Schools and university labs keep asking us for a bare mecanum driving base: four wheels and something flat to build on. They add their own battery, controller and sensors, so ours has to take whatever boards they own, on M3 screws, without drilling. We'd sell about 2,000 a year from the catalogue. These buyers compare prices, so it belongs at the cheap end, but it should last three school years. A teacher should be able to change a dead motor or a damaged wheel with hand tools between lessons.

It has to carry 15 kg, spread about the middle, over smooth indoor floors and up a 10 degree ramp. Unloaded I want at least 0.9 m/s. It should go straight, sideways and diagonally and turn on the spot, all with the full load. Lessons are stop and go: half a minute of driving, then a couple of minutes standing. Leave 15 mm clear under the body between the wheels for the crest of the ramp. The whole thing must sit on a 360 x 280 mm shelf space and weigh under 2 kg, and the loading surface should be no more than 80 mm off the floor so that tall builds don't tip. Power is the labs' usual three-cell lithium pack, 12 V behind a 10 A fuse, with their own motor driver.

Remember what we are: a small metal parts shop with a few people assembling by hand at a bench. We can pay for a tool where the same piece repeats by the thousand, but not for a big one that makes a single piece per kit.

---

**What 15 kg asks of each wheel**

With the chassis at about 1.8 kg, the floor carries 16.8 kg, or 165 N: 41 N a wheel. On the 10 degree ramp the weight pulls back with 165 x sin 10° = 29 N. I allow 3% of the weight, 5 N, for rolling drag. That makes 34 N, or 8.4 N at each rim. There is no suspension, so on an uneven floor the base can rock onto two diagonal wheels. Parts in the load path must therefore survive 82 N.

**Wheel size: ramp against ground clearance**

I choose a 37 mm class gearmotor with a 30:1 spur gearbox: 330 rpm without load, 0.29 N m rated for a minute in three, 0.59 N m at stall. It is bought whole, because cutting and running in gears is not our trade.

With a 60 mm wheel the ramp takes 8.4 x 0.03 = 0.25 N m, inside the rating, and the unloaded speed is π x 0.06 x 5.5 = 1.04 m/s. An 80 mm wheel would give only 0.29 / 0.04 = 7.3 N at the rim, too little for the ramp. A 50 mm wheel would run at 0.86 m/s and leave 12 mm under the motor brackets. Both fail, so 60 mm it is.

The output shaft lies 7 mm off the gearbox's middle. Mounted with the shaft lowest, the gearbox rides up and the bracket's round end clears the floor by 30 + 7 - 20 = 17 mm. With the shaft highest only 3 mm would be left.

**A flat deck and four separate brackets**

Motor flanges could be folded down from the deck itself, saving four pieces and sixteen screws. But one bent corner would then scrap the whole deck. Separate brackets repeat 8,000 times a year, which pays for a progressive die. The deck, at 2,000, is laser-cut with no tool.

The deck is 325 x 230 x 3 mm aluminium 5052; clear anodising isn't in the model yet. It spans 213 mm between the inner bracket bolts. The full load on its centre line gives 147 x 213 / 4 = 7,800 N mm. The 111 mm of metal left there between hole and slots sees about 47 MPa, against a yield near 190. Steel of similar stiffness, 2 mm thick, would add about 0.43 kg and break the 2 kg limit.

Four nested squares of 3.5 mm slots, 10 mm apart, take M3 screws for boards of many sizes. A 40 mm centre hole passes the driver's leads. The end parts narrow to 156 mm, which leaves the wheels in view from above.

The slots alone would miss every board without a hole spacing that matches a pair of them, such as 65, 75 and so on to 125 mm. Two slotted strips, 137 x 12 mm and cut from the deck's own 3 mm sheet, therefore slide along the outer square's slots. Their 5 mm spacers leave room for screw heads beneath. They take hole spacings of 12 to 101 mm one way and up to 108 mm the other. They bear boards, not the payload; four screws free them where a build wants the bare deck.

Each bracket is 2 mm steel S235, 40 mm wide, painted black. As a wheel turns, its floor contact wanders about 9 mm either side of its middle, so the worst lever to the middle of the bracket's leg is 45 mm. At the two upper screw holes 33.4 mm of the leg's width is left: 41 x 45 / 22.3 = 83 MPa, or 165 MPa when rocking. In 1.5 mm sheet the rocking case would reach about 295 MPa and bend it.

**Hanging the wheel on the gearmotor's shaft**

An outboard bearing would relieve the shaft, but it needs four more bearings and supports, all in line with the gearbox. For stop-and-go use I let the wheel overhang. The worst lever from the gearbox boss is 40 mm, so the 6 mm shaft sees 41 x 40 / 21.2 = 77 MPa, or 155 MPa when rocking. The front bush pays for this: I estimate 110 N on it with the load at the wheel's middle, and its wear is to be tested.

A turned aluminium coupling slips on the shaft, with one of its two M4 set screws on the flat. Its pilot centres it in a turned aluminium hub, and three M2.5 screws hold it there.

**Plates that place eight rollers**

Each wheel has two side plates of 2 mm aluminium 5052, stamped, embossed round the hub and with eight tabs bent 45 degrees, square to the roller axles. One shape serves both faces of a wheel; the other hand of wheel needs its mirror image.

Three screws at 120 degrees would let a plate with eight arms go on in wrong positions. A hollow dowel round one screw leaves a single position, so the tabs of both plates always line up. Tabs stay 1.2 mm inside the 60 mm circle. In 1.5 mm sheet I estimate 120 MPa in the arms at full load and stall, about 0.6 of yield. Rocking could double that to 240 MPa, above yield, so the plates are 2 mm thick: at most 240 x 1.5 / 2 = 180 MPa, for a little more mass. Their strength and the tabs' clearance from the floor are to be tested at 82 N.

**Rollers that a nut cannot pinch**

There are 64,000 rollers a year. If each ran directly between two nuts, its end play would depend on someone's feel. Instead the nuts clamp both tabs on a 30.6 mm stainless sleeve, and the roller turns on that sleeve. The 29.3 mm core and two 0.5 mm PTFE washers leave 0.3 mm of end play whatever the nut torque.

The core is reamed aluminium tube with two bought PTFE-lined bushes. A rubber tread, 13 mm across at its middle, is cured on it. Its barrel outline makes the wheel round, and the handover between rollers dips only about 0.01 mm. The M1.6 axle is cut from stainless wire, with a thread rolled on each end.

**Twelve volts in, four plugs**

Four motors at rated torque draw 4 x 1.45 = 5.8 A, about 70 W, inside the 10 A fuse. A single stalled motor draws 2.8 A, which the fuse cannot notice, so the labs' driver must limit each motor's current. Not every driver does, and 2.8 x 12 = 34 W in a blocked motor can burn fingers or start a fire. Each red motor lead must get a self-resetting fuse, chosen by test to carry 1.45 A for half a minute, yet trip before a blocked motor gets too hot, also when it is warm or at part throttle and draws less than 2.8 A.

Each motor has two leads ending in a keyed plug. The plugs of one axle meet in a coupler stuck under the deck, and the driver's plugs enter its other end. All four motors are wired alike, so the driver reverses the left pair to go straight.

**Building it and changing a motor**

Bushes, sleeve and washers go into each roller first, which then handles as one piece. The hub gets its dowels, plates and coupling, with the coupling's screws half a turn slack so that the tabs open for the sleeves. The rollers go in, their nuts are tightened to 0.1 N m, then the coupling's screws.

The board strips bolt on top of the deck, the brackets under it. Each gearmotor comes up from below, moves outward into its bracket and takes three M3 screws. The wheel slides on until the shaft bottoms. Right-hand wheels go front left and rear right, left-hand ones on the other two corners, so that the top rollers form an X. To change a motor, undo two set screws, pull the wheel, undo three screws and pull the plug.

**Check against the brief**

- Payload of 15 kg: to be tested. The worked stresses stay below yield, but the wheel plates, at up to 180 MPa of about 190, and the gearbox's front bush are unproven at the 82 N of a rocking base.
- Ramp, 10 degrees: to be tested. It takes 0.25 of 0.29 N m on the assumed drag.
- Speed: met, 1.04 m/s unloaded.
- Straight, sideways and diagonal under load: straight takes 5 / 4 x 0.03 = 0.04 of 0.29 N m a wheel, so its torque is met. Holding a line isn't shown: there are no encoders, so the motors' spread in speed has to be measured and a limit set for it. Sideways I estimate at 0.2 N m a wheel; it and diagonal travel are to be tested.
- Turning on the spot under load: to be tested, with torque to spare. Changed side for side, the wheels' top rollers would form a diamond, with a lever of (243 - 209) / 2 = 17 mm. That would give 4 x 9.7 x 0.017 = 0.66 N m, against at least 5 x 0.16 = 0.8 N m of drag. We fit them at our own bench as an X with a 226 mm lever, good for 4 x 9.7 x 0.226 = 8.8 N m. Even if the rollers drag as much as in sideways travel, 4 x 0.2 / 0.03 = 27 N, that takes only 27 x 0.16 = 4.3 N m.
- Duty: met, half a minute in about two and a half. Without a break the motor gives only about 0.17 N m.
- Clearance: met empty, 17 mm against 15. Loaded, 16 mm is only an estimate: the sag under 15 kg has to be measured, and the brackets' round ends trimmed if it exceeds 2 mm. The tabs run much closer to the floor, so carpet and grit are bad for the wheels.
- Footprint: met, 325 x 247 mm over the screw heads.
- Loading height: met, 67 mm on the deck and 75 mm on the board strips, or 77.4 mm over the strips' screw heads.
- Mass: met by estimate, 1.8 kg.
- Supply: met, 5.8 A at 12 V, with current limits in the driver. Protection of a blocked motor behind a driver without them is missed: the motors' own fuses have still to be chosen by test. The model below doesn't have them, and can't be released until it has.
- M3 boards without drilling: missed for some. The strips take any rectangle of holes from 12 to 101 mm one way and up to 108 mm the other. A larger board must match a pair of the deck's slots, and one with uneven holes may take only some of its screws; the rest need an adapter plate. The kit has none, so this stays open until we add one or you agree to the limit.
- Change between lessons: hand tools suffice; the time is to be tested.
- Three school years: to be tested. The gearbox's front bush is the likely first failure. The shaft's bending reverses and the plates' arms are loaded at every turn, so the fatigue of both must be worked out before release.
- Price and bench work: not costed. Both the cost and the hand assembly time, with 32 rollers and 64 axle nuts a kit, have yet to be worked out.

design.py (build123d, millimetres) builds the pieces and their assembly, and ends with product, the parts list, where each made piece names the folder of its shop programs. Its other words: bodies: what moves as one, the first standing still; joins: how the copies of a body hold; joints: a tree, each at 0 in the pose drawn; rolls: how it runs on the floor; cables: drawn only; order: each copy with the way it comes from, and how far; show: about six seconds of the product at work; along: threaded on before the wire is fixed; carries: the load of its use; yearly: how many are made in a year; spec: the ratings, loads, sizes and flows of such a product; drives: what moves each axis; tools: tool points with their payload.

FILE: design.py
"""Four-wheel mecanum chassis kit: a slotted deck, four brackets, four 37 mm gearmotors and four 60 mm wheels."""
from math import asin, atan2, cos, degrees, hypot, radians, sin, sqrt, tan

from build123d import *


UP = (Align.CENTER, Align.CENTER, Align.MIN)
DOWN = (Align.CENTER, Align.CENTER, Align.MAX)


def polar(r, angle, about=(0, 0)):
    return about[0] + r * cos(radians(angle)), about[1] + r * sin(radians(angle))


def bearing(a, b):
    return degrees(atan2(b[1] - a[1], b[0] - a[0]))


# Deck
DECK_L, DECK_W, DECK_T = 325, 230, 3
DECK_END_W, DECK_MID_L, DECK_R = 156, 163, 4
CENTRE_HOLE = 40
SLOT_W = 3.5
SQUARE_FIRST, SQUARE_PITCH, SQUARE_SLOT_L, SQUARES = 32.5, 10, 45, 4
SIDE_SLOT_PITCH, SIDE_SLOT_Y, SIDE_SLOT_L = 40, 93.5, 25.5
END_SLOT_X, END_SLOT_L = (122, 143), 45.5
END_HOLE_X, END_HOLE_Y = (132, 152), (10.5, 21)
M3_CLEAR = 3.4
WHEELBASE = 243
BOLT_PITCH, BOLT_Y, SPARE_Y = 30, (36, 60), (48, 73)
BIG_HOLE, BIG_HOLE_PITCH, BIG_HOLE_Y = 4.5, 42.5, (55.5, 66)

# Board strips, cut from the deck's sheet; they slide along the outer square's slots
STRIP_W, STRIP_SLOT_L, STRIP_X = 12, 112, 40
STRIP_HOLE_Y = SQUARE_FIRST + (SQUARES - 1) * SQUARE_PITCH
SPACER = (3.2, 6, 5)  # bore, outside, length

# Bracket
BRACKET_W, BRACKET_T, BRACKET_BEND_R = 40, 2, 2
BRACKET_DROP = 27  # deck to the gearbox's middle
FOOT_L, FOOT_R = 42, 3
BOSS_SLOT_W, BOSS_SLOT_L, LEG_HOLE = 12.5, 12, 3.3  # the slot runs up from the output shaft
FACE_Y = 67.5  # the gearbox's face, inside the leg

# Gearmotor, bought whole, greased and run in: the face of the 37 mm class, six M3 on a 31 mm circle and a 6 mm D shaft 7 mm off the middle
BOX_D, BOX_L, BOX_EDGE, OFFSET = 36.8, 22, 1, 7
FACE_PCD, FACE_HOLES, FACE_THREAD, FACE_THREAD_L = 31, 6, 3, 3.5
FACE_SCREW_ANGLES = (60, 240, 300)
BOSS_D, BOSS_H, BOSS_BUSH_D = 12, 6.5, 9
CRESCENT_D, CRESCENT_GAP_D, CRESCENT_DEPTH = 24, 16, 0.5
CASE_SCREW_ANGLES, CASE_BORE_D, CASE_BORE_H = (90, 210, 330), 4.3, 1.7
OUTPUT_AT = (0, -OFFSET)
SHAFT_D, SHAFT_OUT, FLAT_L, FLAT_ACROSS, SHAFT_CHAMFER = 6, 15.5, 12, 5.4, 0.4
SHAFT_IN, SHAFT_SLIP = 6, 0.03  # the shaft is drawn so far into its gearbox, and its bores are so much over it
SHAFT_TIP = BOSS_H + SHAFT_OUT
FLAT_AT = FLAT_ACROSS - SHAFT_D / 2

# Its motor, size 520
CAN_D, CAN_L, CAN_WALL, CAP_T, CAP_KEY = 33, 20, 0.8, 2, (3, 2)
CAP_BOSS_D, CAP_BOSS_H = 8, 1
TAG_X, TAG_Y, TAG_W, TAG_T, TAG_OUT = 4, 10, 2.5, 0.4, 3.5  # the plus tag lies at +x

# Wheel
WHEEL_D, WHEEL_W, WHEEL_OUT = 60, 32, 37  # WHEEL_OUT: the gearbox's face to the wheel's middle
ROLLERS, ROLLER_ANGLE, ROLLER_D = 8, 45, 13
SEAM_W, SEAM_DEPTH = 0.5, 0.1  # the trimmed parting line round the tread's middle
AXLE_R = (WHEEL_D - ROLLER_D) / 2
TAB_REACH = 15.3  # the roller's middle to each tab
# The nuts clamp both tabs on a sleeve. The roller turns on that sleeve, so their torque cannot change its end play.
RUN, ROLLER_PLAY = 0.04, 0.15  # shafts are RUN under the bore that they run or slide in; ROLLER_PLAY: at each end
ROLLER_BUSH, BUSH_LEAD, BUSH_JOINT = (3, 4.5, 3), 0.5, 0.14  # ISO 3547, PTFE-lined: bore, H7 seat, length
WASHER, WASHER_GRIP = (2.7, 6, 0.5), 0.05  # PTFE: bore, outside, thickness; it is pushed on the sleeve's end and stays there
SLEEVE_D, SLEEVE_L = ROLLER_BUSH[0] - RUN, 2 * TAB_REACH
SLEEVE_END_D, SLEEVE_END_L, SLEEVE_EDGE = WASHER[0] + WASHER_GRIP, 0.6, 0.1
CORE_D, CORE_EDGE, CORE_PROUD = 6, 0.2, 0.25
CORE_L = SLEEVE_L - 2 * (WASHER[2] + ROLLER_PLAY)
TREAD_L = CORE_L - 2 * CORE_PROUD
AXLE_D, AXLE_L = 1.6, 39  # M1.6 at both ends
AXLE_THREAD_L, AXLE_HOLE = 3.5, 1.7  # AXLE_HOLE: in the tabs and the sleeve
PLATE_T, PLATE_BEND_R, PLATE_HOLE = 2, 2, 16
EMBOSS_D, EMBOSS_H = 29.5, 0.7
TAB_R, TAB_INNER = 2.4, 18.7  # tabs and nuts stay 1.2 inside the wheel's circle, 0.9 at the camber of the full payload
NOTCH_W, NOTCH_Y, NOTCH_R, ARM_ANGLE, ARM_R = 2, 4.5, 0.9, 50, 5
PLATE_IN = WHEEL_W / 2 - PLATE_T  # the wheel's middle to a plate's inner face
BEND_SETBACK = PLATE_BEND_R * tan(radians(ROLLER_ANGLE / 2))
BEND_Y = TAB_REACH * sqrt(2) - PLATE_IN - BEND_SETBACK
TAB_HOLE_V = PLATE_IN * sqrt(2) - TAB_REACH - BEND_SETBACK  # the end of the bend to the axle
TAB_OUTER = AXLE_R + TAB_R
TAB_SLANT = bearing((TAB_INNER, 0), (AXLE_R, TAB_HOLE_V)) + degrees(asin(TAB_R / hypot(AXLE_R - TAB_INNER, TAB_HOLE_V)))

# Hub and coupling
HUB_D, SPIGOT_D, HUB_HOLE = 28.5, 15.9, 4.2
HUB_PCD, HUB_SCREWS, HUB_SCREW, M25_CLEAR = 23, 3, 2.5, 2.7
HUB_SCREW_L, FLANGE_SCREW_L, HUB_TAP_L, HUB_DRILL_L = 8, 12, 8.5, 10.5
# A hollow dowel round the first screw clocks each plate: it goes on one way only, with its tabs in line with the other plate's.
DOWEL_D, DOWEL_L, DOWEL_WALL, DOWEL_LEAD, DOWEL_SLOT, DOWEL_SEAT_L = 3.5, 4, 0.35, 0.6, 0.4, 2.2  # ISO 13337
HUB_HALF = PLATE_IN + EMBOSS_H
HUB_FACE = HUB_HALF + PLATE_T
INNER_SPIGOT_H, HUB_CORE_D, HUB_CORE_L, PILOT_D, PILOT_L, PILOT_SEAT_L = 1.5, 11.5, 25, 12, 3.5, 4
FLANGE_T, BARREL_D, COUPLING_L, VENT_D = 3, 16, 12.8, 4
SET_SCREW, SET_SCREW_L, SET_SCREW_AT = 4, 5, 5  # SET_SCREW_AT: from the barrel's end
COUPLING_BORE = SHAFT_D + SHAFT_SLIP
COUPLING_BORE_L = SHAFT_TIP - (WHEEL_OUT - HUB_FACE - COUPLING_L)
EDGE = 0.3  # chamfers of the turned pieces

# Leads
COUPLER, COUPLER_X, PLUG_Y = (20, 24, 8), 86, 6
PLUG, PLUG_IN, PLUG_GRIP, PLUG_KEY, PLUG_PITCH, LEAD_D = (11, 8, 5), 7, 0.06, (1.5, 0.8), 4, 1.4

AXIS_Z = WHEEL_D / 2
DECK_Z = AXIS_Z + OFFSET + BRACKET_DROP
STRIP_Z = DECK_Z + DECK_T + SPACER[2]

# Each corner: its side along x and y, the hand of its wheel (1: right-hand), and the wheel's angle.
# The top rollers form an X, which turns on the spot with a lever of 226 mm; changed side for side, the same wheels would form a diamond and have only 17 mm.
CORNERS = {"rear right": (-1, -1, 1, 332), "front right": (1, -1, -1, 22), "front left": (1, 1, 1, 2), "rear left": (-1, 1, -1, 5)}
SIGNS = (-1, 1)


def mirrored(xs, ys):
    return [(i * x, j * y) for i in SIGNS for j in SIGNS for x in xs for y in ys]


def either_side(pitch):
    return [WHEELBASE / 2 + s * pitch / 2 for s in SIGNS]


# The deck's openings. Slots: middle, length, direction. Holes: middle, diameter.
DECK_SLOTS = [
    *[(polar(SQUARE_FIRST + k * SQUARE_PITCH, a), SQUARE_SLOT_L + 2 * k * SQUARE_PITCH, a + 90) for a in (0, 90, 180, 270) for k in range(SQUARES)],
    *[((k * SIDE_SLOT_PITCH, s * SIDE_SLOT_Y), SIDE_SLOT_L, 90) for s in SIGNS for k in (-1, 0, 1)],
    *[((s * x, 0), END_SLOT_L, 90) for s in SIGNS for x in END_SLOT_X],
]
DECK_HOLES = [
    *[(at, M3_CLEAR) for at in mirrored(either_side(BOLT_PITCH), BOLT_Y + SPARE_Y) + mirrored(END_HOLE_X, END_HOLE_Y)],
    *[(at, BIG_HOLE) for at in mirrored(either_side(BIG_HOLE_PITCH), BIG_HOLE_Y)],
    ((0, 0), CENTRE_HOLE),
]
FACE_HOLES_AT = [polar(FACE_PCD / 2, k * 360 / FACE_HOLES) for k in range(FACE_HOLES)]
CASE_SCREWS_AT = [polar(FACE_PCD / 2, a) for a in CASE_SCREW_ANGLES]
TAGS_AT = [(s * TAG_X, TAG_Y, -CAN_L) for s in SIGNS]
HUB_SCREWS_AT = [polar(HUB_PCD / 2, k * 360 / HUB_SCREWS) for k in range(HUB_SCREWS)]
DOWEL_AT = HUB_SCREWS_AT[0]


def make_deck():
    with BuildPart() as deck:
        with BuildSketch() as outline:
            Rectangle(DECK_L, DECK_END_W)
            Rectangle(DECK_MID_L, DECK_W)
            fillet(outline.vertices(), DECK_R)
            for at, length, direction in DECK_SLOTS:
                with Locations(at):
                    SlotOverall(length, SLOT_W, rotation=direction, mode=Mode.SUBTRACT)
            for at, d in DECK_HOLES:
                with Locations(at):
                    Circle(d / 2, mode=Mode.SUBTRACT)
        extrude(amount=DECK_T)
    return deck.part


def make_board_strip():
    """It lies along y, with a screw through the deck's slots at each end."""
    with BuildPart() as strip:
        with BuildSketch():
            SlotOverall(2 * STRIP_HOLE_Y + STRIP_W, STRIP_W, rotation=90)
            SlotOverall(STRIP_SLOT_L, SLOT_W, rotation=90, mode=Mode.SUBTRACT)
            with Locations(*[(0, s * STRIP_HOLE_Y) for s in SIGNS]):
                Circle(M3_CLEAR / 2, mode=Mode.SUBTRACT)
        extrude(amount=DECK_T)
    return strip.part


def make_bracket():
    """The gearbox seats on z = 0 and is centred on the origin; the foot lies at +y."""
    inside = BRACKET_DROP - BRACKET_T
    with BuildPart() as bracket:
        with BuildSketch(Plane.YZ) as section:
            Polygon((0, 0), (inside, 0), (inside, BRACKET_T - FOOT_L), (BRACKET_DROP, BRACKET_T - FOOT_L), (BRACKET_DROP, BRACKET_T), (0, BRACKET_T), align=None)
            fillet(section.vertices().sort_by_distance((inside, 0))[0], BRACKET_BEND_R)
            fillet(section.vertices().sort_by_distance((BRACKET_DROP, BRACKET_T))[0], BRACKET_BEND_R + BRACKET_T)
        extrude(amount=BRACKET_W / 2, both=True)
        Cylinder(BRACKET_W / 2, BRACKET_T, align=UP)
        fillet(bracket.edges().filter_by(Axis.Y).group_by(Axis.Z)[0], FOOT_R)
        with BuildSketch():
            with Locations((0, BOSS_SLOT_L / 2 - OFFSET)):
                SlotCenterToCenter(BOSS_SLOT_L, BOSS_SLOT_W, rotation=90)
            with Locations(*FACE_HOLES_AT):
                Circle(LEG_HOLE / 2)
        extrude(amount=BRACKET_T, mode=Mode.SUBTRACT)
        with BuildSketch(Plane.XZ.offset(-BRACKET_DROP)):
            with Locations(*[(s * BOLT_PITCH / 2, y - FACE_Y) for s in SIGNS for y in BOLT_Y]):
                Circle(M3_CLEAR / 2)
        extrude(amount=BRACKET_T, mode=Mode.SUBTRACT)
    return bracket.part


# ---- Gearmotor, bought whole; its inside is not drawn. Its face is z = 0, its middle the origin, and the output shaft lies at -y.
def make_gearbox():
    with BuildPart() as gearbox:
        Cylinder(BOX_D / 2, BOX_L, align=DOWN)
        fillet(gearbox.edges().group_by(Axis.Z)[0], BOX_EDGE)
        with BuildSketch() as crescent:
            Circle(CRESCENT_D / 2)
            with Locations(OUTPUT_AT):
                Circle(CRESCENT_GAP_D / 2, mode=Mode.SUBTRACT)
            fillet(crescent.vertices().group_by(Axis.Y)[0], 1)
        extrude(amount=-CRESCENT_DEPTH, mode=Mode.SUBTRACT)
        with Locations(OUTPUT_AT):
            Cylinder(BOSS_D / 2, BOSS_H, align=UP)
        chamfer(gearbox.edges().group_by(Axis.Z)[-1], 0.5)
        with Locations((*OUTPUT_AT, BOSS_H)):
            CounterBoreHole((SHAFT_D + SHAFT_SLIP) / 2, BOSS_BUSH_D / 2, EDGE, depth=BOSS_H + SHAFT_IN + 0.1)
        with Locations(*FACE_HOLES_AT):
            Cylinder(FACE_THREAD / 2, FACE_THREAD_L, align=DOWN, mode=Mode.SUBTRACT)  # M3
        with Locations(*[(*at, -CASE_BORE_H) for at in CASE_SCREWS_AT]):
            Cylinder(CASE_BORE_D / 2, CASE_BORE_H, align=UP, mode=Mode.SUBTRACT)
            add(make_pan_screw(2, 2, 4, 1.6))
    return gearbox.part


def make_output_shaft():
    """The flat faces +x, and takes the coupling's set screw."""
    with BuildPart() as shaft:
        with Locations((0, 0, -SHAFT_IN)):
            Cylinder(SHAFT_D / 2, SHAFT_IN + SHAFT_TIP, align=UP)
        chamfer(shaft.edges().group_by(Axis.Z)[-1], SHAFT_CHAMFER)
        with Locations((FLAT_AT, 0, SHAFT_TIP)):
            Box(SHAFT_D, SHAFT_D, FLAT_L, align=(Align.MIN, Align.CENTER, Align.MAX), mode=Mode.SUBTRACT)
    return shaft.part


def cap_keys():
    """The two lugs of the end cap, which lie in notches of the can."""
    with BuildSketch(Plane.XY.offset(-CAN_L), mode=Mode.PRIVATE) as keys:
        Circle(CAN_D / 2)
        Circle(CAN_D / 2 - CAN_WALL, mode=Mode.SUBTRACT)
        Rectangle(2 * CAN_D, CAP_KEY[0], mode=Mode.INTERSECT)
    return keys.sketch


def make_motor_can():
    """The motor with its two solder tags, which stand out through the end cap. Its front face is z = 0."""
    with BuildPart() as can:
        Cylinder(CAN_D / 2, CAN_L, align=DOWN)
        fillet(can.edges().filter_by(GeomType.CIRCLE).group_by(Axis.Z)[-1], 1)
        extrude(cap_keys(), CAP_KEY[1], mode=Mode.SUBTRACT)
        with Locations(*TAGS_AT):
            Box(TAG_T, TAG_W, CAP_T + TAG_OUT, align=DOWN)
    return can.part


def make_motor_cap():
    with BuildPart() as cap:
        with Locations((0, 0, -CAN_L)):
            Cylinder(CAN_D / 2, CAP_T, align=DOWN)
            fillet(cap.edges().filter_by(GeomType.CIRCLE).group_by(Axis.Z)[0], 0.8)
            Cylinder(CAP_BOSS_D / 2, CAP_T + CAP_BOSS_H, align=DOWN)
        with Locations(*TAGS_AT):
            Box(TAG_T, TAG_W, CAP_T, align=DOWN, mode=Mode.SUBTRACT)
        extrude(cap_keys(), CAP_KEY[1])
    return cap.part


# ---- Wheel. Its axis is z, which points outward, and the first roller lies on +x.
def arm_corners():
    """Where an arm's long edge starts, in the notch before it, and where it meets the outer edge."""
    notch = (TAB_INNER - NOTCH_W, NOTCH_Y)
    start = polar(hypot(*notch), bearing((0, 0), notch) - 360 / ROLLERS)
    return start, (TAB_OUTER, start[1] + (TAB_OUTER - start[0]) * tan(radians(ARM_ANGLE)))


def turned(point, angle):
    return polar(hypot(*point), bearing((0, 0), point) + angle)


def make_side_plate_rh():
    """The inner face is z = 0. The emboss rises outward, and the eight tabs bend in, square to the axles."""
    start, shoulder = arm_corners()
    arm = [start, shoulder, (TAB_OUTER, BEND_Y), (TAB_INNER, BEND_Y), (TAB_INNER, NOTCH_Y)]
    angles = [k * 360 / ROLLERS for k in range(ROLLERS)]
    bend_axis = Axis((0, BEND_Y, -PLATE_BEND_R), (-1, 0, 0))
    with BuildPart(mode=Mode.PRIVATE) as tab:
        with BuildSketch(Plane.XZ.offset(-BEND_Y)):
            with Locations((TAB_INNER, 0)):
                Rectangle(TAB_OUTER - TAB_INNER, PLATE_T, align=Align.MIN)
        revolve(axis=bend_axis, revolution_arc=ROLLER_ANGLE)
        y, z = polar(PLATE_BEND_R, 90 - ROLLER_ANGLE, (BEND_Y, -PLATE_BEND_R))
        with BuildSketch(Plane((0, y, z), x_dir=(1, 0, 0), z_dir=(0, *polar(1, 90 - ROLLER_ANGLE)))):
            eye = (AXLE_R, TAB_HOLE_V)
            with BuildLine():
                edges = Polyline(polar(TAB_R, TAB_SLANT + 90, eye), (TAB_INNER, 0), (TAB_OUTER, 0), (TAB_OUTER, TAB_HOLE_V))
                ThreePointArc(edges @ 1, polar(TAB_R, 90, eye), edges @ 0)
            make_face()
            with Locations(eye):
                Circle(AXLE_HOLE / 2, mode=Mode.SUBTRACT)
        extrude(amount=PLATE_T)
    with BuildPart() as plate:
        with BuildSketch() as star:
            Polygon(*[turned(p, a) for a in angles for p in arm], align=None)
            for corner, r in ((shoulder, ARM_R), (start, NOTCH_R), (arm[-1], NOTCH_R)):
                fillet([star.vertices().sort_by_distance(turned(corner, a))[0] for a in angles], r)
        extrude(amount=PLATE_T)
        with PolarLocations(0, ROLLERS):
            add(tab.part)
        with Locations((0, 0, PLATE_T)):
            Cone(EMBOSS_D / 2 + EMBOSS_H, EMBOSS_D / 2, EMBOSS_H, align=UP)
        Cone(EMBOSS_D / 2 + EMBOSS_H, EMBOSS_D / 2, EMBOSS_H, align=UP, mode=Mode.SUBTRACT)
        Hole(PLATE_HOLE / 2)
        with Locations(DOWEL_AT):
            Hole(DOWEL_D / 2)
        with Locations(*HUB_SCREWS_AT[1:]):
            Hole(M25_CLEAR / 2)
    return plate.part


def make_side_plate_lh():
    with BuildPart() as plate:
        add(mirror(make_side_plate_rh(), Plane.XZ, mode=Mode.PRIVATE))
    return plate.part


def make_hub():
    r, spigot, seat, c = HUB_D / 2, SPIGOT_D / 2, PILOT_D / 2, EDGE
    inner = -HUB_HALF - INNER_SPIGOT_H
    with BuildPart() as hub:
        with BuildSketch(Plane.XZ):
            Polygon((seat + c, inner), (spigot - c, inner), (spigot, inner + c), (spigot, -HUB_HALF), (r - c, -HUB_HALF), (r, c - HUB_HALF),
                    (r, HUB_HALF - c), (r - c, HUB_HALF), (spigot, HUB_HALF), (spigot, HUB_FACE - c), (spigot - c, HUB_FACE),
                    (HUB_HOLE / 2, HUB_FACE), (HUB_HOLE / 2, inner + HUB_CORE_L + (HUB_CORE_D - HUB_HOLE) / 2 * tan(radians(31))),
                    (HUB_CORE_D / 2, inner + HUB_CORE_L), (HUB_CORE_D / 2, inner + PILOT_SEAT_L), (seat, inner + PILOT_SEAT_L), (seat, inner + c), align=None)
        revolve(axis=Axis.Z)
        for side in (Plane.XY.offset(HUB_HALF), Plane((0, 0, -HUB_HALF), x_dir=(1, 0, 0), z_dir=(0, 0, -1))):
            with Locations(side):
                with Locations(*HUB_SCREWS_AT):
                    Cylinder(HUB_SCREW / 2, HUB_TAP_L, align=DOWN, mode=Mode.SUBTRACT)  # M2.5
                    Cylinder((HUB_SCREW - 0.45) / 2, HUB_DRILL_L, align=DOWN, mode=Mode.SUBTRACT)
                with Locations(DOWEL_AT):
                    Cylinder(DOWEL_D / 2, DOWEL_SEAT_L, align=DOWN, mode=Mode.SUBTRACT)
    return hub.part


def make_coupling():
    """The flange's face is z = 0. The bore slips on the gearmotor's 6 mm D shaft, and ends in a shoulder for it."""
    r, barrel, pilot, bore, c = HUB_D / 2, BARREL_D / 2, (PILOT_D - RUN) / 2, COUPLING_BORE / 2, EDGE
    floor = COUPLING_BORE_L - COUPLING_L
    with BuildPart() as coupling:
        with BuildSketch(Plane.XZ):
            Polygon((bore + c, -COUPLING_L), (barrel - c, -COUPLING_L), (barrel, c - COUPLING_L), (barrel, -FLANGE_T), (r - c, -FLANGE_T), (r, c - FLANGE_T),
                    (r, -c), (r - c, 0), (pilot, 0), (pilot, PILOT_L - c), (pilot - c, PILOT_L), (VENT_D / 2, PILOT_L), (VENT_D / 2, floor),
                    (bore, floor), (bore, c - COUPLING_L), align=None)
        revolve(axis=Axis.Z)
        with Locations(*HUB_SCREWS_AT):
            Hole(M25_CLEAR / 2)
        with Locations((0, 0, SET_SCREW_AT - COUPLING_L)):
            for rotation in ((0, 90, 0), (-90, 0, 0)):
                Cylinder(SET_SCREW / 2, barrel, rotation=rotation, align=UP, mode=Mode.SUBTRACT)  # M4
    return coupling.part


def tread_point(angle):
    """Radius and place along the axle of the point that meets the floor when the wheel has turned so far."""
    u, slant = radians(angle), radians(ROLLER_ANGLE)
    along = AXLE_R * cos(slant) ** 2 / sin(slant) * tan(u) + WHEEL_D / 2 * sin(slant) * sin(u)
    return hypot(cos(slant) * tan(u), 1) * (WHEEL_D / 2 * cos(u) - AXLE_R), along


def make_tread():
    """A barrel whose outline, at 45 degrees, makes the wheel round."""
    r, z = tread_point(180 / ROLLERS)
    with BuildPart() as tread:
        with BuildSketch(Plane.XZ):
            with BuildLine():
                crown = ThreePointArc((r, -z), tread_point(0), (r, z))
                Polyline(crown @ 1, (CORE_D / 2, z), (CORE_D / 2, -z), crown @ 0)
            make_face()
            Rectangle(2 * ROLLER_D, TREAD_L, mode=Mode.INTERSECT)
            Polygon((ROLLER_D / 2 - SEAM_DEPTH, 0), (ROLLER_D / 2 + SEAM_DEPTH, -SEAM_W), (ROLLER_D / 2 + SEAM_DEPTH, SEAM_W), align=None, mode=Mode.SUBTRACT)
        revolve(axis=Axis.Z)
        ends = tread.faces().filter_by(GeomType.PLANE)
        fillet([end.outer_wire().edge() for end in ends], 0.5)
    return tread.part


def make_core():
    with BuildPart() as core:
        Cylinder(CORE_D / 2, CORE_L)
        Hole(ROLLER_BUSH[1] / 2)
        chamfer(core.edges().filter_by(GeomType.CIRCLE).group_by(SortBy.RADIUS)[0], CORE_EDGE)
    return core.part


def make_roller_sleeve():
    """The roller's journal, and the spacer between its two tabs. Each end is stepped for a thrust washer."""
    bore, step, end, c = AXLE_HOLE / 2, SLEEVE_END_D / 2, SLEEVE_L / 2, SLEEVE_EDGE
    with BuildPart() as sleeve:
        with BuildSketch(Plane.XZ):
            Polygon((bore, 0), (SLEEVE_D / 2, 0), (SLEEVE_D / 2, end - SLEEVE_END_L), (step, end - SLEEVE_END_L), (step, end - c), (step - c, end), (bore, end), align=None)
            mirror(about=Plane.XZ)
        revolve(axis=Axis.Z)
    return sleeve.part


def make_axle():
    """A plain shank with a thread rolled on each pointed end."""
    with BuildPart() as axle:
        Cylinder(AXLE_D / 2, AXLE_L)
        chamfer(axle.edges().filter_by(GeomType.CIRCLE), EDGE)
    return axle.part


# ---- Standard parts
def make_washer(size=WASHER):
    bore, outside, thickness = size
    with BuildPart() as washer:
        Cylinder(outside / 2, thickness, align=UP)
        Hole(bore / 2)
    return washer.part


def make_roller_bush():
    bore, outside, length = ROLLER_BUSH
    with BuildPart() as bush:
        Cylinder(outside / 2, length, align=UP)
        chamfer(bush.edges().filter_by(GeomType.CIRCLE), BUSH_LEAD, BUSH_LEAD * tan(radians(20)), reference=bush.faces().filter_by(GeomType.CYLINDER)[0])
        Hole(bore / 2)
        chamfer(bush.edges().filter_by(GeomType.CIRCLE).group_by(SortBy.RADIUS)[0], 0.15)
        Box(BUSH_JOINT, outside, length, align=(Align.CENTER, Align.MAX, Align.MIN), mode=Mode.SUBTRACT)
    return bush.part


def make_dowel():
    """A slotted spring pin, as fitted."""
    with BuildPart() as dowel:
        Cylinder(DOWEL_D / 2, DOWEL_L, align=UP)
        chamfer(dowel.edges().filter_by(GeomType.CIRCLE), DOWEL_LEAD, DOWEL_WALL / 2, reference=dowel.faces().filter_by(GeomType.CYLINDER)[0])
        Hole(DOWEL_D / 2 - DOWEL_WALL)
        Box(DOWEL_SLOT, DOWEL_D, DOWEL_L, align=(Align.CENTER, Align.MAX, Align.MIN), mode=Mode.SUBTRACT)
    return dowel.part


def make_pan_screw(d, length, head, height):
    with BuildPart() as screw:
        Cylinder(head / 2, height, align=UP)
        fillet(screw.edges().group_by(Axis.Z)[-1], 0.55 * height)
        Cylinder(d / 2, length, align=DOWN)
        chamfer(screw.edges().group_by(Axis.Z)[0], 0.12 * d)
        with BuildSketch(Plane.XY.offset(height)):
            Rectangle(0.9 * d, 0.25 * d)
            Rectangle(0.25 * d, 0.9 * d)
        extrude(amount=-0.6 * height, mode=Mode.SUBTRACT)
    return screw.part


def make_cap_screw(length, d=HUB_SCREW, head=4.5, key=2):
    with BuildPart() as screw:
        Cylinder(head / 2, d, align=UP)
        Cylinder(d / 2, length, align=DOWN)
        chamfer(screw.edges().group_by(Axis.Z)[-1] + screw.edges().group_by(Axis.Z)[0], 0.25)
        with BuildSketch(Plane.XY.offset(d)):
            RegularPolygon(key / 2, 6, major_radius=False)
        extrude(amount=-0.55 * d, mode=Mode.SUBTRACT)
    return screw.part


def make_set_screw(key=2):
    with BuildPart() as screw:
        Cylinder(SET_SCREW / 2, SET_SCREW_L, align=DOWN)
        chamfer(screw.edges().group_by(Axis.Z)[0], 0.5)
        with BuildSketch():
            RegularPolygon(key / 2, 6, major_radius=False)
        extrude(amount=-key, mode=Mode.SUBTRACT)
    return screw.part


def make_nut(d, flats, height, collar=0):
    """A hexagon nut; a lock nut's collar holds its nylon ring."""
    corner = flats / sqrt(3)
    cut = (corner - flats / 2) * tan(radians(30))
    with BuildPart() as nut:
        with BuildSketch(Plane.XZ):
            Polygon((d / 2, 0), (flats / 2 - 0.05, 0), (corner + 0.05, cut), (corner + 0.05, height - cut), (flats / 2 - 0.05, height), (d / 2, height), align=None)
        revolve(axis=Axis.Z)
        with BuildSketch():
            RegularPolygon(corner, 6, rotation=30)
        extrude(amount=height, mode=Mode.INTERSECT)
        if collar:
            with Locations((0, 0, height)):
                Cone(0.47 * flats, 0.4 * flats, collar, align=UP)
        Hole(d / 2)
    return nut.part


def plug_section(grip=0):
    with BuildSketch(Plane.YZ, mode=Mode.PRIVATE) as section:
        Rectangle(PLUG[1] - grip, PLUG[2])
        with Locations((0, -PLUG[2] / 2)):
            Rectangle(*PLUG_KEY, align=(Align.CENTER, Align.MAX))
    return section.sketch


def make_plug():
    """It goes in toward -x; a rib underneath keys it."""
    with BuildPart() as plug:
        extrude(plug_section(), PLUG[0], dir=(1, 0, 0))
        chamfer(plug.faces().sort_by(Axis.X)[0].edges(), EDGE)
        with BuildSketch(Plane.YZ.offset(PLUG[0])):
            with Locations(*[(s * PLUG_PITCH / 2, 0) for s in SIGNS]):
                Circle(LEAD_D / 2 + 0.2)
        extrude(amount=-2, mode=Mode.SUBTRACT)
    return plug.part


def make_coupler():
    """Two keyed sockets at each end: the motors' plugs at +x, the driver's at -x."""
    with BuildPart() as coupler:
        Box(*COUPLER)
        fillet(coupler.edges().filter_by(Axis.Z), 1)
        socket = extrude(plug_section(PLUG_GRIP), PLUG_IN, dir=(1, 0, 0), mode=Mode.PRIVATE)
        with PolarLocations(COUPLER[0] / 2 - PLUG_IN, 2):
            with Locations(*[(0, s * PLUG_Y) for s in SIGNS]):
                add(socket, mode=Mode.SUBTRACT)
    return coupler.part


# ---- Places
FLIP = Rot(180, 0, 0)


def gearbox_place(sx, sy):
    return Location(Plane((sx * WHEELBASE / 2, sy * FACE_Y, AXIS_Z + OFFSET), x_dir=(-sy, 0, 0), z_dir=(0, sy, 0)))


BOXES = [gearbox_place(sx, sy) for sx, sy, _, _ in CORNERS.values()]
HANDS = [hand for _, _, hand, _ in CORNERS.values()]
SHAFTS = [box * Pos(*OUTPUT_AT) * Rot(0, 0, angle) for box, (*_, angle) in zip(BOXES, CORNERS.values())]
MOTORS = [box * Pos(0, 0, -BOX_L) for box in BOXES]
WHEELS = [shaft * Pos(0, 0, WHEEL_OUT) for shaft in SHAFTS]
ROLLER_PLACES = [wheel * Rot(0, 0, k * 360 / ROLLERS) * Pos(AXLE_R, 0, 0) * Rot(-hand * ROLLER_ANGLE, 0, 0) for wheel, hand in zip(WHEELS, HANDS) for k in range(ROLLERS)]
ROLLER_ENDS = [place * end for place in ROLLER_PLACES for end in (Pos(), FLIP)]
BOLTS = [(sx * x, sy * y) for sx, sy, _, _ in CORNERS.values() for x in either_side(BOLT_PITCH) for y in BOLT_Y]
STRIP_SCREWS_AT = mirrored((STRIP_X,), (STRIP_HOLE_Y,))
SET_SCREWS = [wheel * Pos(0, 0, SET_SCREW_AT - COUPLING_L - HUB_FACE) * turn * Pos(0, 0, tip + SET_SCREW_L)
              for wheel in WHEELS for turn, tip in ((Rot(0, 90, 0), FLAT_AT), (Rot(-90, 0, 0), SHAFT_D / 2))]
COUPLERS = {sx: Location((sx * COUPLER_X, 0, DECK_Z - COUPLER[2] / 2), (0, 0, 90 - 90 * sx)) for sx in SIGNS}
PLUGS = [COUPLERS[sx] * Pos(COUPLER[0] / 2 - PLUG_IN, sx * sy * PLUG_Y) for sx, sy, _, _ in CORNERS.values()]

if __name__ == "__main__":
    deck, bracket, hub, coupling = make_deck(), make_bracket(), make_hub(), make_coupling()
    gearbox, shaft, can, cap = make_gearbox(), make_output_shaft(), make_motor_can(), make_motor_cap()
    plate_rh, plate_lh, tread, core = make_side_plate_rh(), make_side_plate_lh(), make_tread(), make_core()
    sleeve, axle, roller_bush, washer, dowel = make_roller_sleeve(), make_axle(), make_roller_bush(), make_washer(), make_dowel()
    deck_screw, face_screw = make_pan_screw(3, 10, 5.6, 2.4), make_pan_screw(FACE_THREAD, 5, 5.6, 2.4)
    hub_screw, flange_screw, set_screw = make_cap_screw(HUB_SCREW_L), make_cap_screw(FLANGE_SCREW_L), make_set_screw()
    deck_nut, axle_nut, plug, coupler = make_nut(3, 5.5, 2.4, 1.6), make_nut(AXLE_D, 3.2, 1.3), make_plug(), make_coupler()
    strip, spacer, strip_screw = make_board_strip(), make_washer(SPACER), make_pan_screw(3, 16, 5.6, 2.4)

    assembly = Compound(children=[
        Location((0, 0, DECK_Z)) * deck,  # Deck-1
        *[box * bracket for box in BOXES],  # Bracket
        *[Pos(*at, DECK_Z + DECK_T) * deck_screw for at in BOLTS],  # Deck screw
        *[Pos(*at, DECK_Z - BRACKET_T) * FLIP * deck_nut for at in BOLTS],  # Deck nut
        *[box * Pos(*polar(FACE_PCD / 2, a), BRACKET_T) * face_screw for box in BOXES for a in FACE_SCREW_ANGLES],  # Face screw
        *[box * gearbox for box in BOXES],  # Gearbox
        *[place * shaft for place in SHAFTS],  # Output shaft
        *[place * can for place in MOTORS],  # Motor can
        *[place * cap for place in MOTORS],  # Motor end cap
        *[wheel * Pos(0, 0, -HUB_FACE) * coupling for wheel in WHEELS],  # Coupling
        *[place * set_screw for place in SET_SCREWS],  # Set screw
        *[wheel * hub for wheel in WHEELS],  # Hub
        *[wheel * side * Pos(*DOWEL_AT, HUB_HALF - DOWEL_SEAT_L) * dowel for wheel in WHEELS for side in (Pos(), FLIP)],  # Hub dowel
        *[wheel * side * Pos(0, 0, PLATE_IN) * plate_rh for wheel, hand in zip(WHEELS, HANDS) if hand > 0 for side in (Pos(), FLIP)],  # Side plate RH
        *[wheel * side * Pos(0, 0, PLATE_IN) * plate_lh for wheel, hand in zip(WHEELS, HANDS) if hand < 0 for side in (Pos(), FLIP)],  # Side plate LH
        *[wheel * Pos(*at, HUB_FACE) * hub_screw for wheel in WHEELS for at in HUB_SCREWS_AT],  # Hub screw
        *[wheel * FLIP * Pos(*at, HUB_FACE + FLANGE_T) * flange_screw for wheel in WHEELS for at in HUB_SCREWS_AT],  # Flange screw
        *[place * tread for place in ROLLER_PLACES],  # Roller tread
        *[place * core for place in ROLLER_PLACES],  # Roller core
        *[place * sleeve for place in ROLLER_PLACES],  # Roller sleeve
        *[place * axle for place in ROLLER_PLACES],  # Roller axle
        *[end * Pos(0, 0, CORE_L / 2 - ROLLER_BUSH[2]) * roller_bush for end in ROLLER_ENDS],  # Roller bush
        *[end * Pos(0, 0, TAB_REACH - WASHER[2]) * washer for end in ROLLER_ENDS],  # Thrust washer
        *[end * Pos(0, 0, TAB_REACH + PLATE_T) * axle_nut for end in ROLLER_ENDS],  # Axle nut
        *[place * coupler for place in COUPLERS.values()],  # Coupler
        *[place * plug for place in PLUGS],  # Motor plug
        *[Pos(s * STRIP_X, 0, STRIP_Z) * strip for s in SIGNS],  # Board strip
        *[Pos(*at, DECK_Z + DECK_T) * spacer for at in STRIP_SCREWS_AT],  # Strip spacer
        *[Pos(*at, STRIP_Z + DECK_T) * strip_screw for at in STRIP_SCREWS_AT],  # Strip screw
        *[Pos(*at, DECK_Z) * FLIP * deck_nut for at in STRIP_SCREWS_AT],  # Strip nut
    ])


# ---- Product
def point(place, x=0, y=0, z=0):
    return [round(v, 4) for v in (place * Pos(x, y, z)).position]


def way(place, x=0, y=0, z=1):
    return [round(v, 6) for v in (place * Pos(x, y, z)).position - place.position]


def copies(name, index, each=1):
    """The copies of a piece that belong to one corner, or to one roller."""
    return [f"{name}-{index * each + k + 1}" for k in range(each)]


def put(names, direction, travel):
    return {"put": names, "from": direction, "travel": travel}


def side_plates(i):
    """A wheel's outer and inner plate."""
    return copies("Side plate RH" if HANDS[i] > 0 else "Side plate LH", HANDS[:i].count(HANDS[i]), 2)


def rollers_of(i):
    return range(i * ROLLERS, (i + 1) * ROLLERS)


# The gearmotor's catalogue figures; the speed is without load. The rated torque is its point of greatest power: it bears that for a minute in three, and 0.17 N m without a break.
RATED_TORQUE, STALL_TORQUE, WHEEL_RPM = 0.29, 0.59, 330
GEARMOTOR_PARTS = ("Gearbox", "Output shaft", "Motor can", "Motor end cap")
bodies, joints, joins, drives, cables = {"chassis": ["Deck-1"]}, [], [], [], []
order = [{"put": ["Deck-1"]}, put([f"Coupler-{n}" for n in (1, 2)], [0, 0, -1], 15)]
order += [put(copies("Strip spacer", 0, 4), [0, 0, 1], 8), put(copies("Board strip", 0, 2), [0, 0, 1], 8),
          put(copies("Strip screw", 0, 4), [0, 0, 1], 18), put(copies("Strip nut", 0, 4), [0, 0, -1], 8)]
joins += [[f"Coupler-{n}", "Deck-1", "glue"] for n in (1, 2)]  # a self-adhesive foot
# The deck nuts have nylon rings. The axle nuts (0.1 N m) and every screw in a tapped hole go on with removable thread locker, which is not listed as a join

for i, (corner, (sx, sy, _, _)) in enumerate(CORNERS.items()):
    n, box, wheel_name = i + 1, BOXES[i], f"{corner} wheel"
    out, back = way(box), way(box, z=-1)
    (outer_plate, inner_plate), dowels = side_plates(i), copies("Hub dowel", i, 2)

    bodies[wheel_name] = [
        *[f"{name}-{n}" for name in ("Output shaft", "Coupling", "Hub")], outer_plate, inner_plate, *dowels,
        *copies("Set screw", i, 2), *copies("Hub screw", i, HUB_SCREWS), *copies("Flange screw", i, HUB_SCREWS),
        *copies("Roller axle", i, ROLLERS), *copies("Roller sleeve", i, ROLLERS), *copies("Axle nut", i, 2 * ROLLERS), *copies("Thrust washer", i, 2 * ROLLERS)]
    joints.append({"name": wheel_name, "type": "hinge", "on": "chassis", "moves": wheel_name, "at": point(SHAFTS[i]), "axis": [0, 1, 0]})
    drives.append({"joint": wheel_name, "by": [f"Gearbox-{n}", f"Output shaft-{n}"], "rated": RATED_TORQUE, "peak": STALL_TORQUE, "speed": WHEEL_RPM * 6, "brake": False})
    joins += [[dowel_name, f"Hub-{n}", "press"] for dowel_name in dowels]
    joins.append([f"Motor plug-{n}", f"Coupler-{1 + (sx > 0)}", "press"])  # held by its contacts' friction, and pulled by hand

    # The flange screws stay half a turn slack until the rollers are in, which opens the tabs for the sleeves
    wheel_steps = [
        {"put": [f"Hub-{n}"]}, put(dowels[:1], out, 6), put(dowels[1:], back, 6), put([outer_plate], out, 12), put(copies("Hub screw", i, HUB_SCREWS), out, 12),
        put([inner_plate], back, 12), put([f"Coupling-{n}"], back, 8), put(copies("Flange screw", i, HUB_SCREWS), back, 24)]
    for r in rollers_of(i):
        name, place = f"{corner} roller {r % ROLLERS + 1}", ROLLER_PLACES[r]
        along, against, radial = way(place), way(place, z=-1), way(place, x=1, z=0)
        tread_name, core_name, sleeve_name, axle_name = [f"Roller {part}-{r + 1}" for part in ("tread", "core", "sleeve", "axle")]
        bushes, washers, nuts = copies("Roller bush", r, 2), copies("Thrust washer", r, 2), copies("Axle nut", r, 2)
        bodies[name] = [tread_name, core_name, *bushes]
        joints.append({"name": name, "type": "hinge", "on": wheel_name, "moves": name, "at": point(place), "axis": along})
        joins += [[tread_name, core_name, "overmould"], *[[bush, core_name, "press"] for bush in bushes], *[[ring, sleeve_name, "press"] for ring in washers]]
        # The sleeve goes in with a drop of light oil. Its two washers keep it in the roller, which then goes between the tabs as one piece.
        order.append({"group": name, "steps": [
            {"put": [core_name]},
            put([tread_name], along, CORE_L + 1),  # the rubber is not pushed on but cured on the core in its mould
            put(bushes[:1], along, 6), put(bushes[1:], against, 6), put([sleeve_name], along, SLEEVE_L + 1), put(washers[:1], along, 3), put(washers[1:], against, 3)]})
        wheel_steps += [put([f"@{name}"], radial, 20), put([axle_name], along, AXLE_L), put(nuts[:1], along, 4), put(nuts[1:], against, 4)]
    order += [
        {"group": wheel_name, "steps": wheel_steps},
        put([f"Bracket-{n}"], [0, 0, -1], 15), put(copies("Deck screw", i, 4), [0, 0, 1], 12), put(copies("Deck nut", i, 4), [0, 0, -1], 8),
        {"put": [f"{part}-{n}" for part in GEARMOTOR_PARTS], "path": [way(box, z=-22.5), way(box, y=-50, z=0)]},
        put(copies("Face screw", i, len(FACE_SCREW_ANGLES)), out, 8), put([f"@{wheel_name}"], out, 20),
        *[put([name], way(place), 8) for name, place in zip(copies("Set screw", i, 2), SET_SCREWS[2 * i:])],
        put([f"Motor plug-{n}"], [sx, 0, 0], 9),
    ]
    for s, colour in ((1, "red plastic"), (-1, "black plastic")):  # all four alike: red from the plus tag to the same pin of the keyed plug
        cables.append({"d": LEAD_D, "finish": colour, "through": [
            ["chassis", point(MOTORS[i], s * TAG_X, TAG_Y, -CAN_L - CAP_T - TAG_OUT + 0.5), back],
            ["chassis", point(PLUGS[i], PLUG[0] - 1, s * PLUG_PITCH / 2), [-sx, 0, 0]]]})

WHEEL_NAMES = [f"{corner} wheel" for corner in CORNERS]
GEARMOTOR = "gear motor 37 mm, 520 motor, 30:1, 12 V, 330 rpm, 0.29 N m"  # 152 g in all
TAPS = [{"male": False, "d": FACE_THREAD, "pitch": 0.5, "from": [*at, 0], "to": [*at, -FACE_THREAD_L]} for at in FACE_HOLES_AT]


def sideways(angle):
    """The crab: the diagonal pairs run against each other, and the rollers spin."""
    moves = {name: hand * angle for name, hand in zip(WHEEL_NAMES, HANDS)}
    return moves | {f"{corner} roller {k + 1}": -sy * hand * angle for corner, (_, sy, hand, _) in CORNERS.items() for k in range(ROLLERS)}


product = {
    "name": "Four-wheel mecanum chassis",
    "yearly": 2000,
    "pieces": {
        "Deck": {"folder": "deck", "material": "aluminium 5052-H32", "finish": "aluminium"},
        "Board strip": {"folder": "board_strip", "material": "aluminium 5052-H32", "finish": "aluminium"},
        "Bracket": {"folder": "bracket", "material": "mild steel S235", "finish": "black paint"},
        "Coupling": {"folder": "coupling", "material": "aluminium 6061-T6", "finish": "aluminium"},
        "Hub": {"folder": "hub", "material": "aluminium 6061-T6", "finish": "aluminium"},
        "Side plate RH": {"folder": "side_plate_rh", "material": "aluminium 5052-H32", "finish": "aluminium"},
        "Side plate LH": {"folder": "side_plate_lh", "material": "aluminium 5052-H32", "finish": "aluminium"},
        "Roller tread": {"folder": "roller_tread", "material": "rubber NR", "finish": "black rubber"},
        "Roller core": {"folder": "roller_core", "material": "aluminium 6061-T6", "finish": "aluminium"},
        "Roller sleeve": {"folder": "roller_sleeve", "material": "stainless steel 304", "finish": "stainless steel"},
        "Roller axle": {"folder": "roller_axle", "material": "stainless steel 304", "finish": "stainless steel"},
        "Gearbox": {"bought": GEARMOTOR, "material": "steel", "finish": "zinc steel", "grams": 92, "threads": TAPS},
        "Output shaft": {"bought": GEARMOTOR, "material": "steel", "finish": "steel", "grams": 7},
        "Motor can": {"bought": GEARMOTOR, "material": "steel", "finish": "zinc steel", "grams": 50},
        "Motor end cap": {"bought": GEARMOTOR, "material": "PA6", "finish": "black plastic", "grams": 2.5},
        "Roller bush": {"bought": "wrapped composite bush 3 x 4.5 x 3", "material": "mild steel strip with sintered bronze and PTFE lining", "finish": "tin-plated steel", "grams": 0.2},
        "Thrust washer": {"bought": "ptfe washer M2.5, 2.7 x 6 x 0.5", "material": "ptfe", "finish": "white plastic", "grams": 0.025},
        "Hub dowel": {"bought": "slotted spring pin ISO 13337 3.5 x 4, light duty", "material": "spring steel", "finish": "oiled spring steel", "grams": 0.1},
        "Axle nut": {"bought": "ISO4032 M1.6"},
        "Deck screw": {"bought": "ISO7045 M3x10"},
        "Deck nut": {"bought": "ISO10511 M3"},
        "Face screw": {"bought": "ISO7045 M3x5"},
        "Hub screw": {"bought": "ISO4762 M2.5x8", "finish": "stainless steel"},
        "Flange screw": {"bought": "ISO4762 M2.5x12", "finish": "stainless steel"},
        "Set screw": {"bought": "ISO4026 M4x5"},
        "Motor plug": {"bought": "keyed plug, 2-way, 4 mm pitch, 10 A", "material": "PA6", "finish": "white plastic", "grams": 0.7},
        "Coupler": {"bought": "keyed socket connector, 2 x 2-way feed-through, 10 A, adhesive foot", "material": "PA6", "finish": "white plastic", "grams": 3.5},
        "Strip spacer": {"bought": "plain round spacer for M3, 3.2 x 6 x 5", "material": "aluminium 6061-T6", "finish": "aluminium", "grams": 0.27},
        "Strip screw": {"bought": "ISO7045 M3x16"},
        "Strip nut": {"bought": "ISO10511 M3"},
    },
    "bodies": bodies,
    "joints": joints,
    "joins": joins,
    "drives": drives,
    "rolls": {"along": [1, 0, 0], "wheels": [[name, *copies("Roller tread", i, ROLLERS)] for i, name in enumerate(WHEEL_NAMES)]},
    "tools": [{"on": "Deck-1", "at": [0, 0, DECK_Z + DECK_T], "payload_kg": 15}],
    "carries": [{"on": ["Deck-1"], "newtons": 147}],
    # The kit is sold without battery, driver or controller, so its wiring ends at the two couplers.
    # Rail: 12 V from the user's three-cell pack, through the user's stop switch and a 10 A fuse, which guards the wiring; 1.45 A a motor at rated torque, 2.8 A at stall.
    # Each motor: one H-bridge of the user's driver, its socket in the coupler, the motor plug, a red and a black 22 AWG lead, the tags.
    # Each H-bridge guards its own motor: it cuts off after 2 s above 1.5 A (a blocked wheel), and holds the r.m.s. current of any three minutes to 0.9 A (3.5 W in the winding).
    # Plus on red turns every shaft the same way as seen from its wheel, so the driver reverses the left pair to drive straight.
    # There are no brakes, encoders, sensors or fans.
    "cables": cables,
    "order": order,
    "show": [
        {"move": {"roll": 300}, "seconds": 2},
        {"move": {"roll": 0}, "seconds": 2},
        {"move": sideways(360), "seconds": 1.5},
        {"move": sideways(0), "seconds": 1.5},
    ],
    "spec": {
        "size": [DECK_L, None, STRIP_Z + DECK_T + 2.4],
        "grams": 1800,
        "volts": 12,
        "watts": 70,  # drawn by the four motors at rated torque; 43 without a break
        "loads": [{"joint": WHEEL_NAMES[0], "newton_metres": STALL_TORQUE}],  # the four drives are alike
    },
}
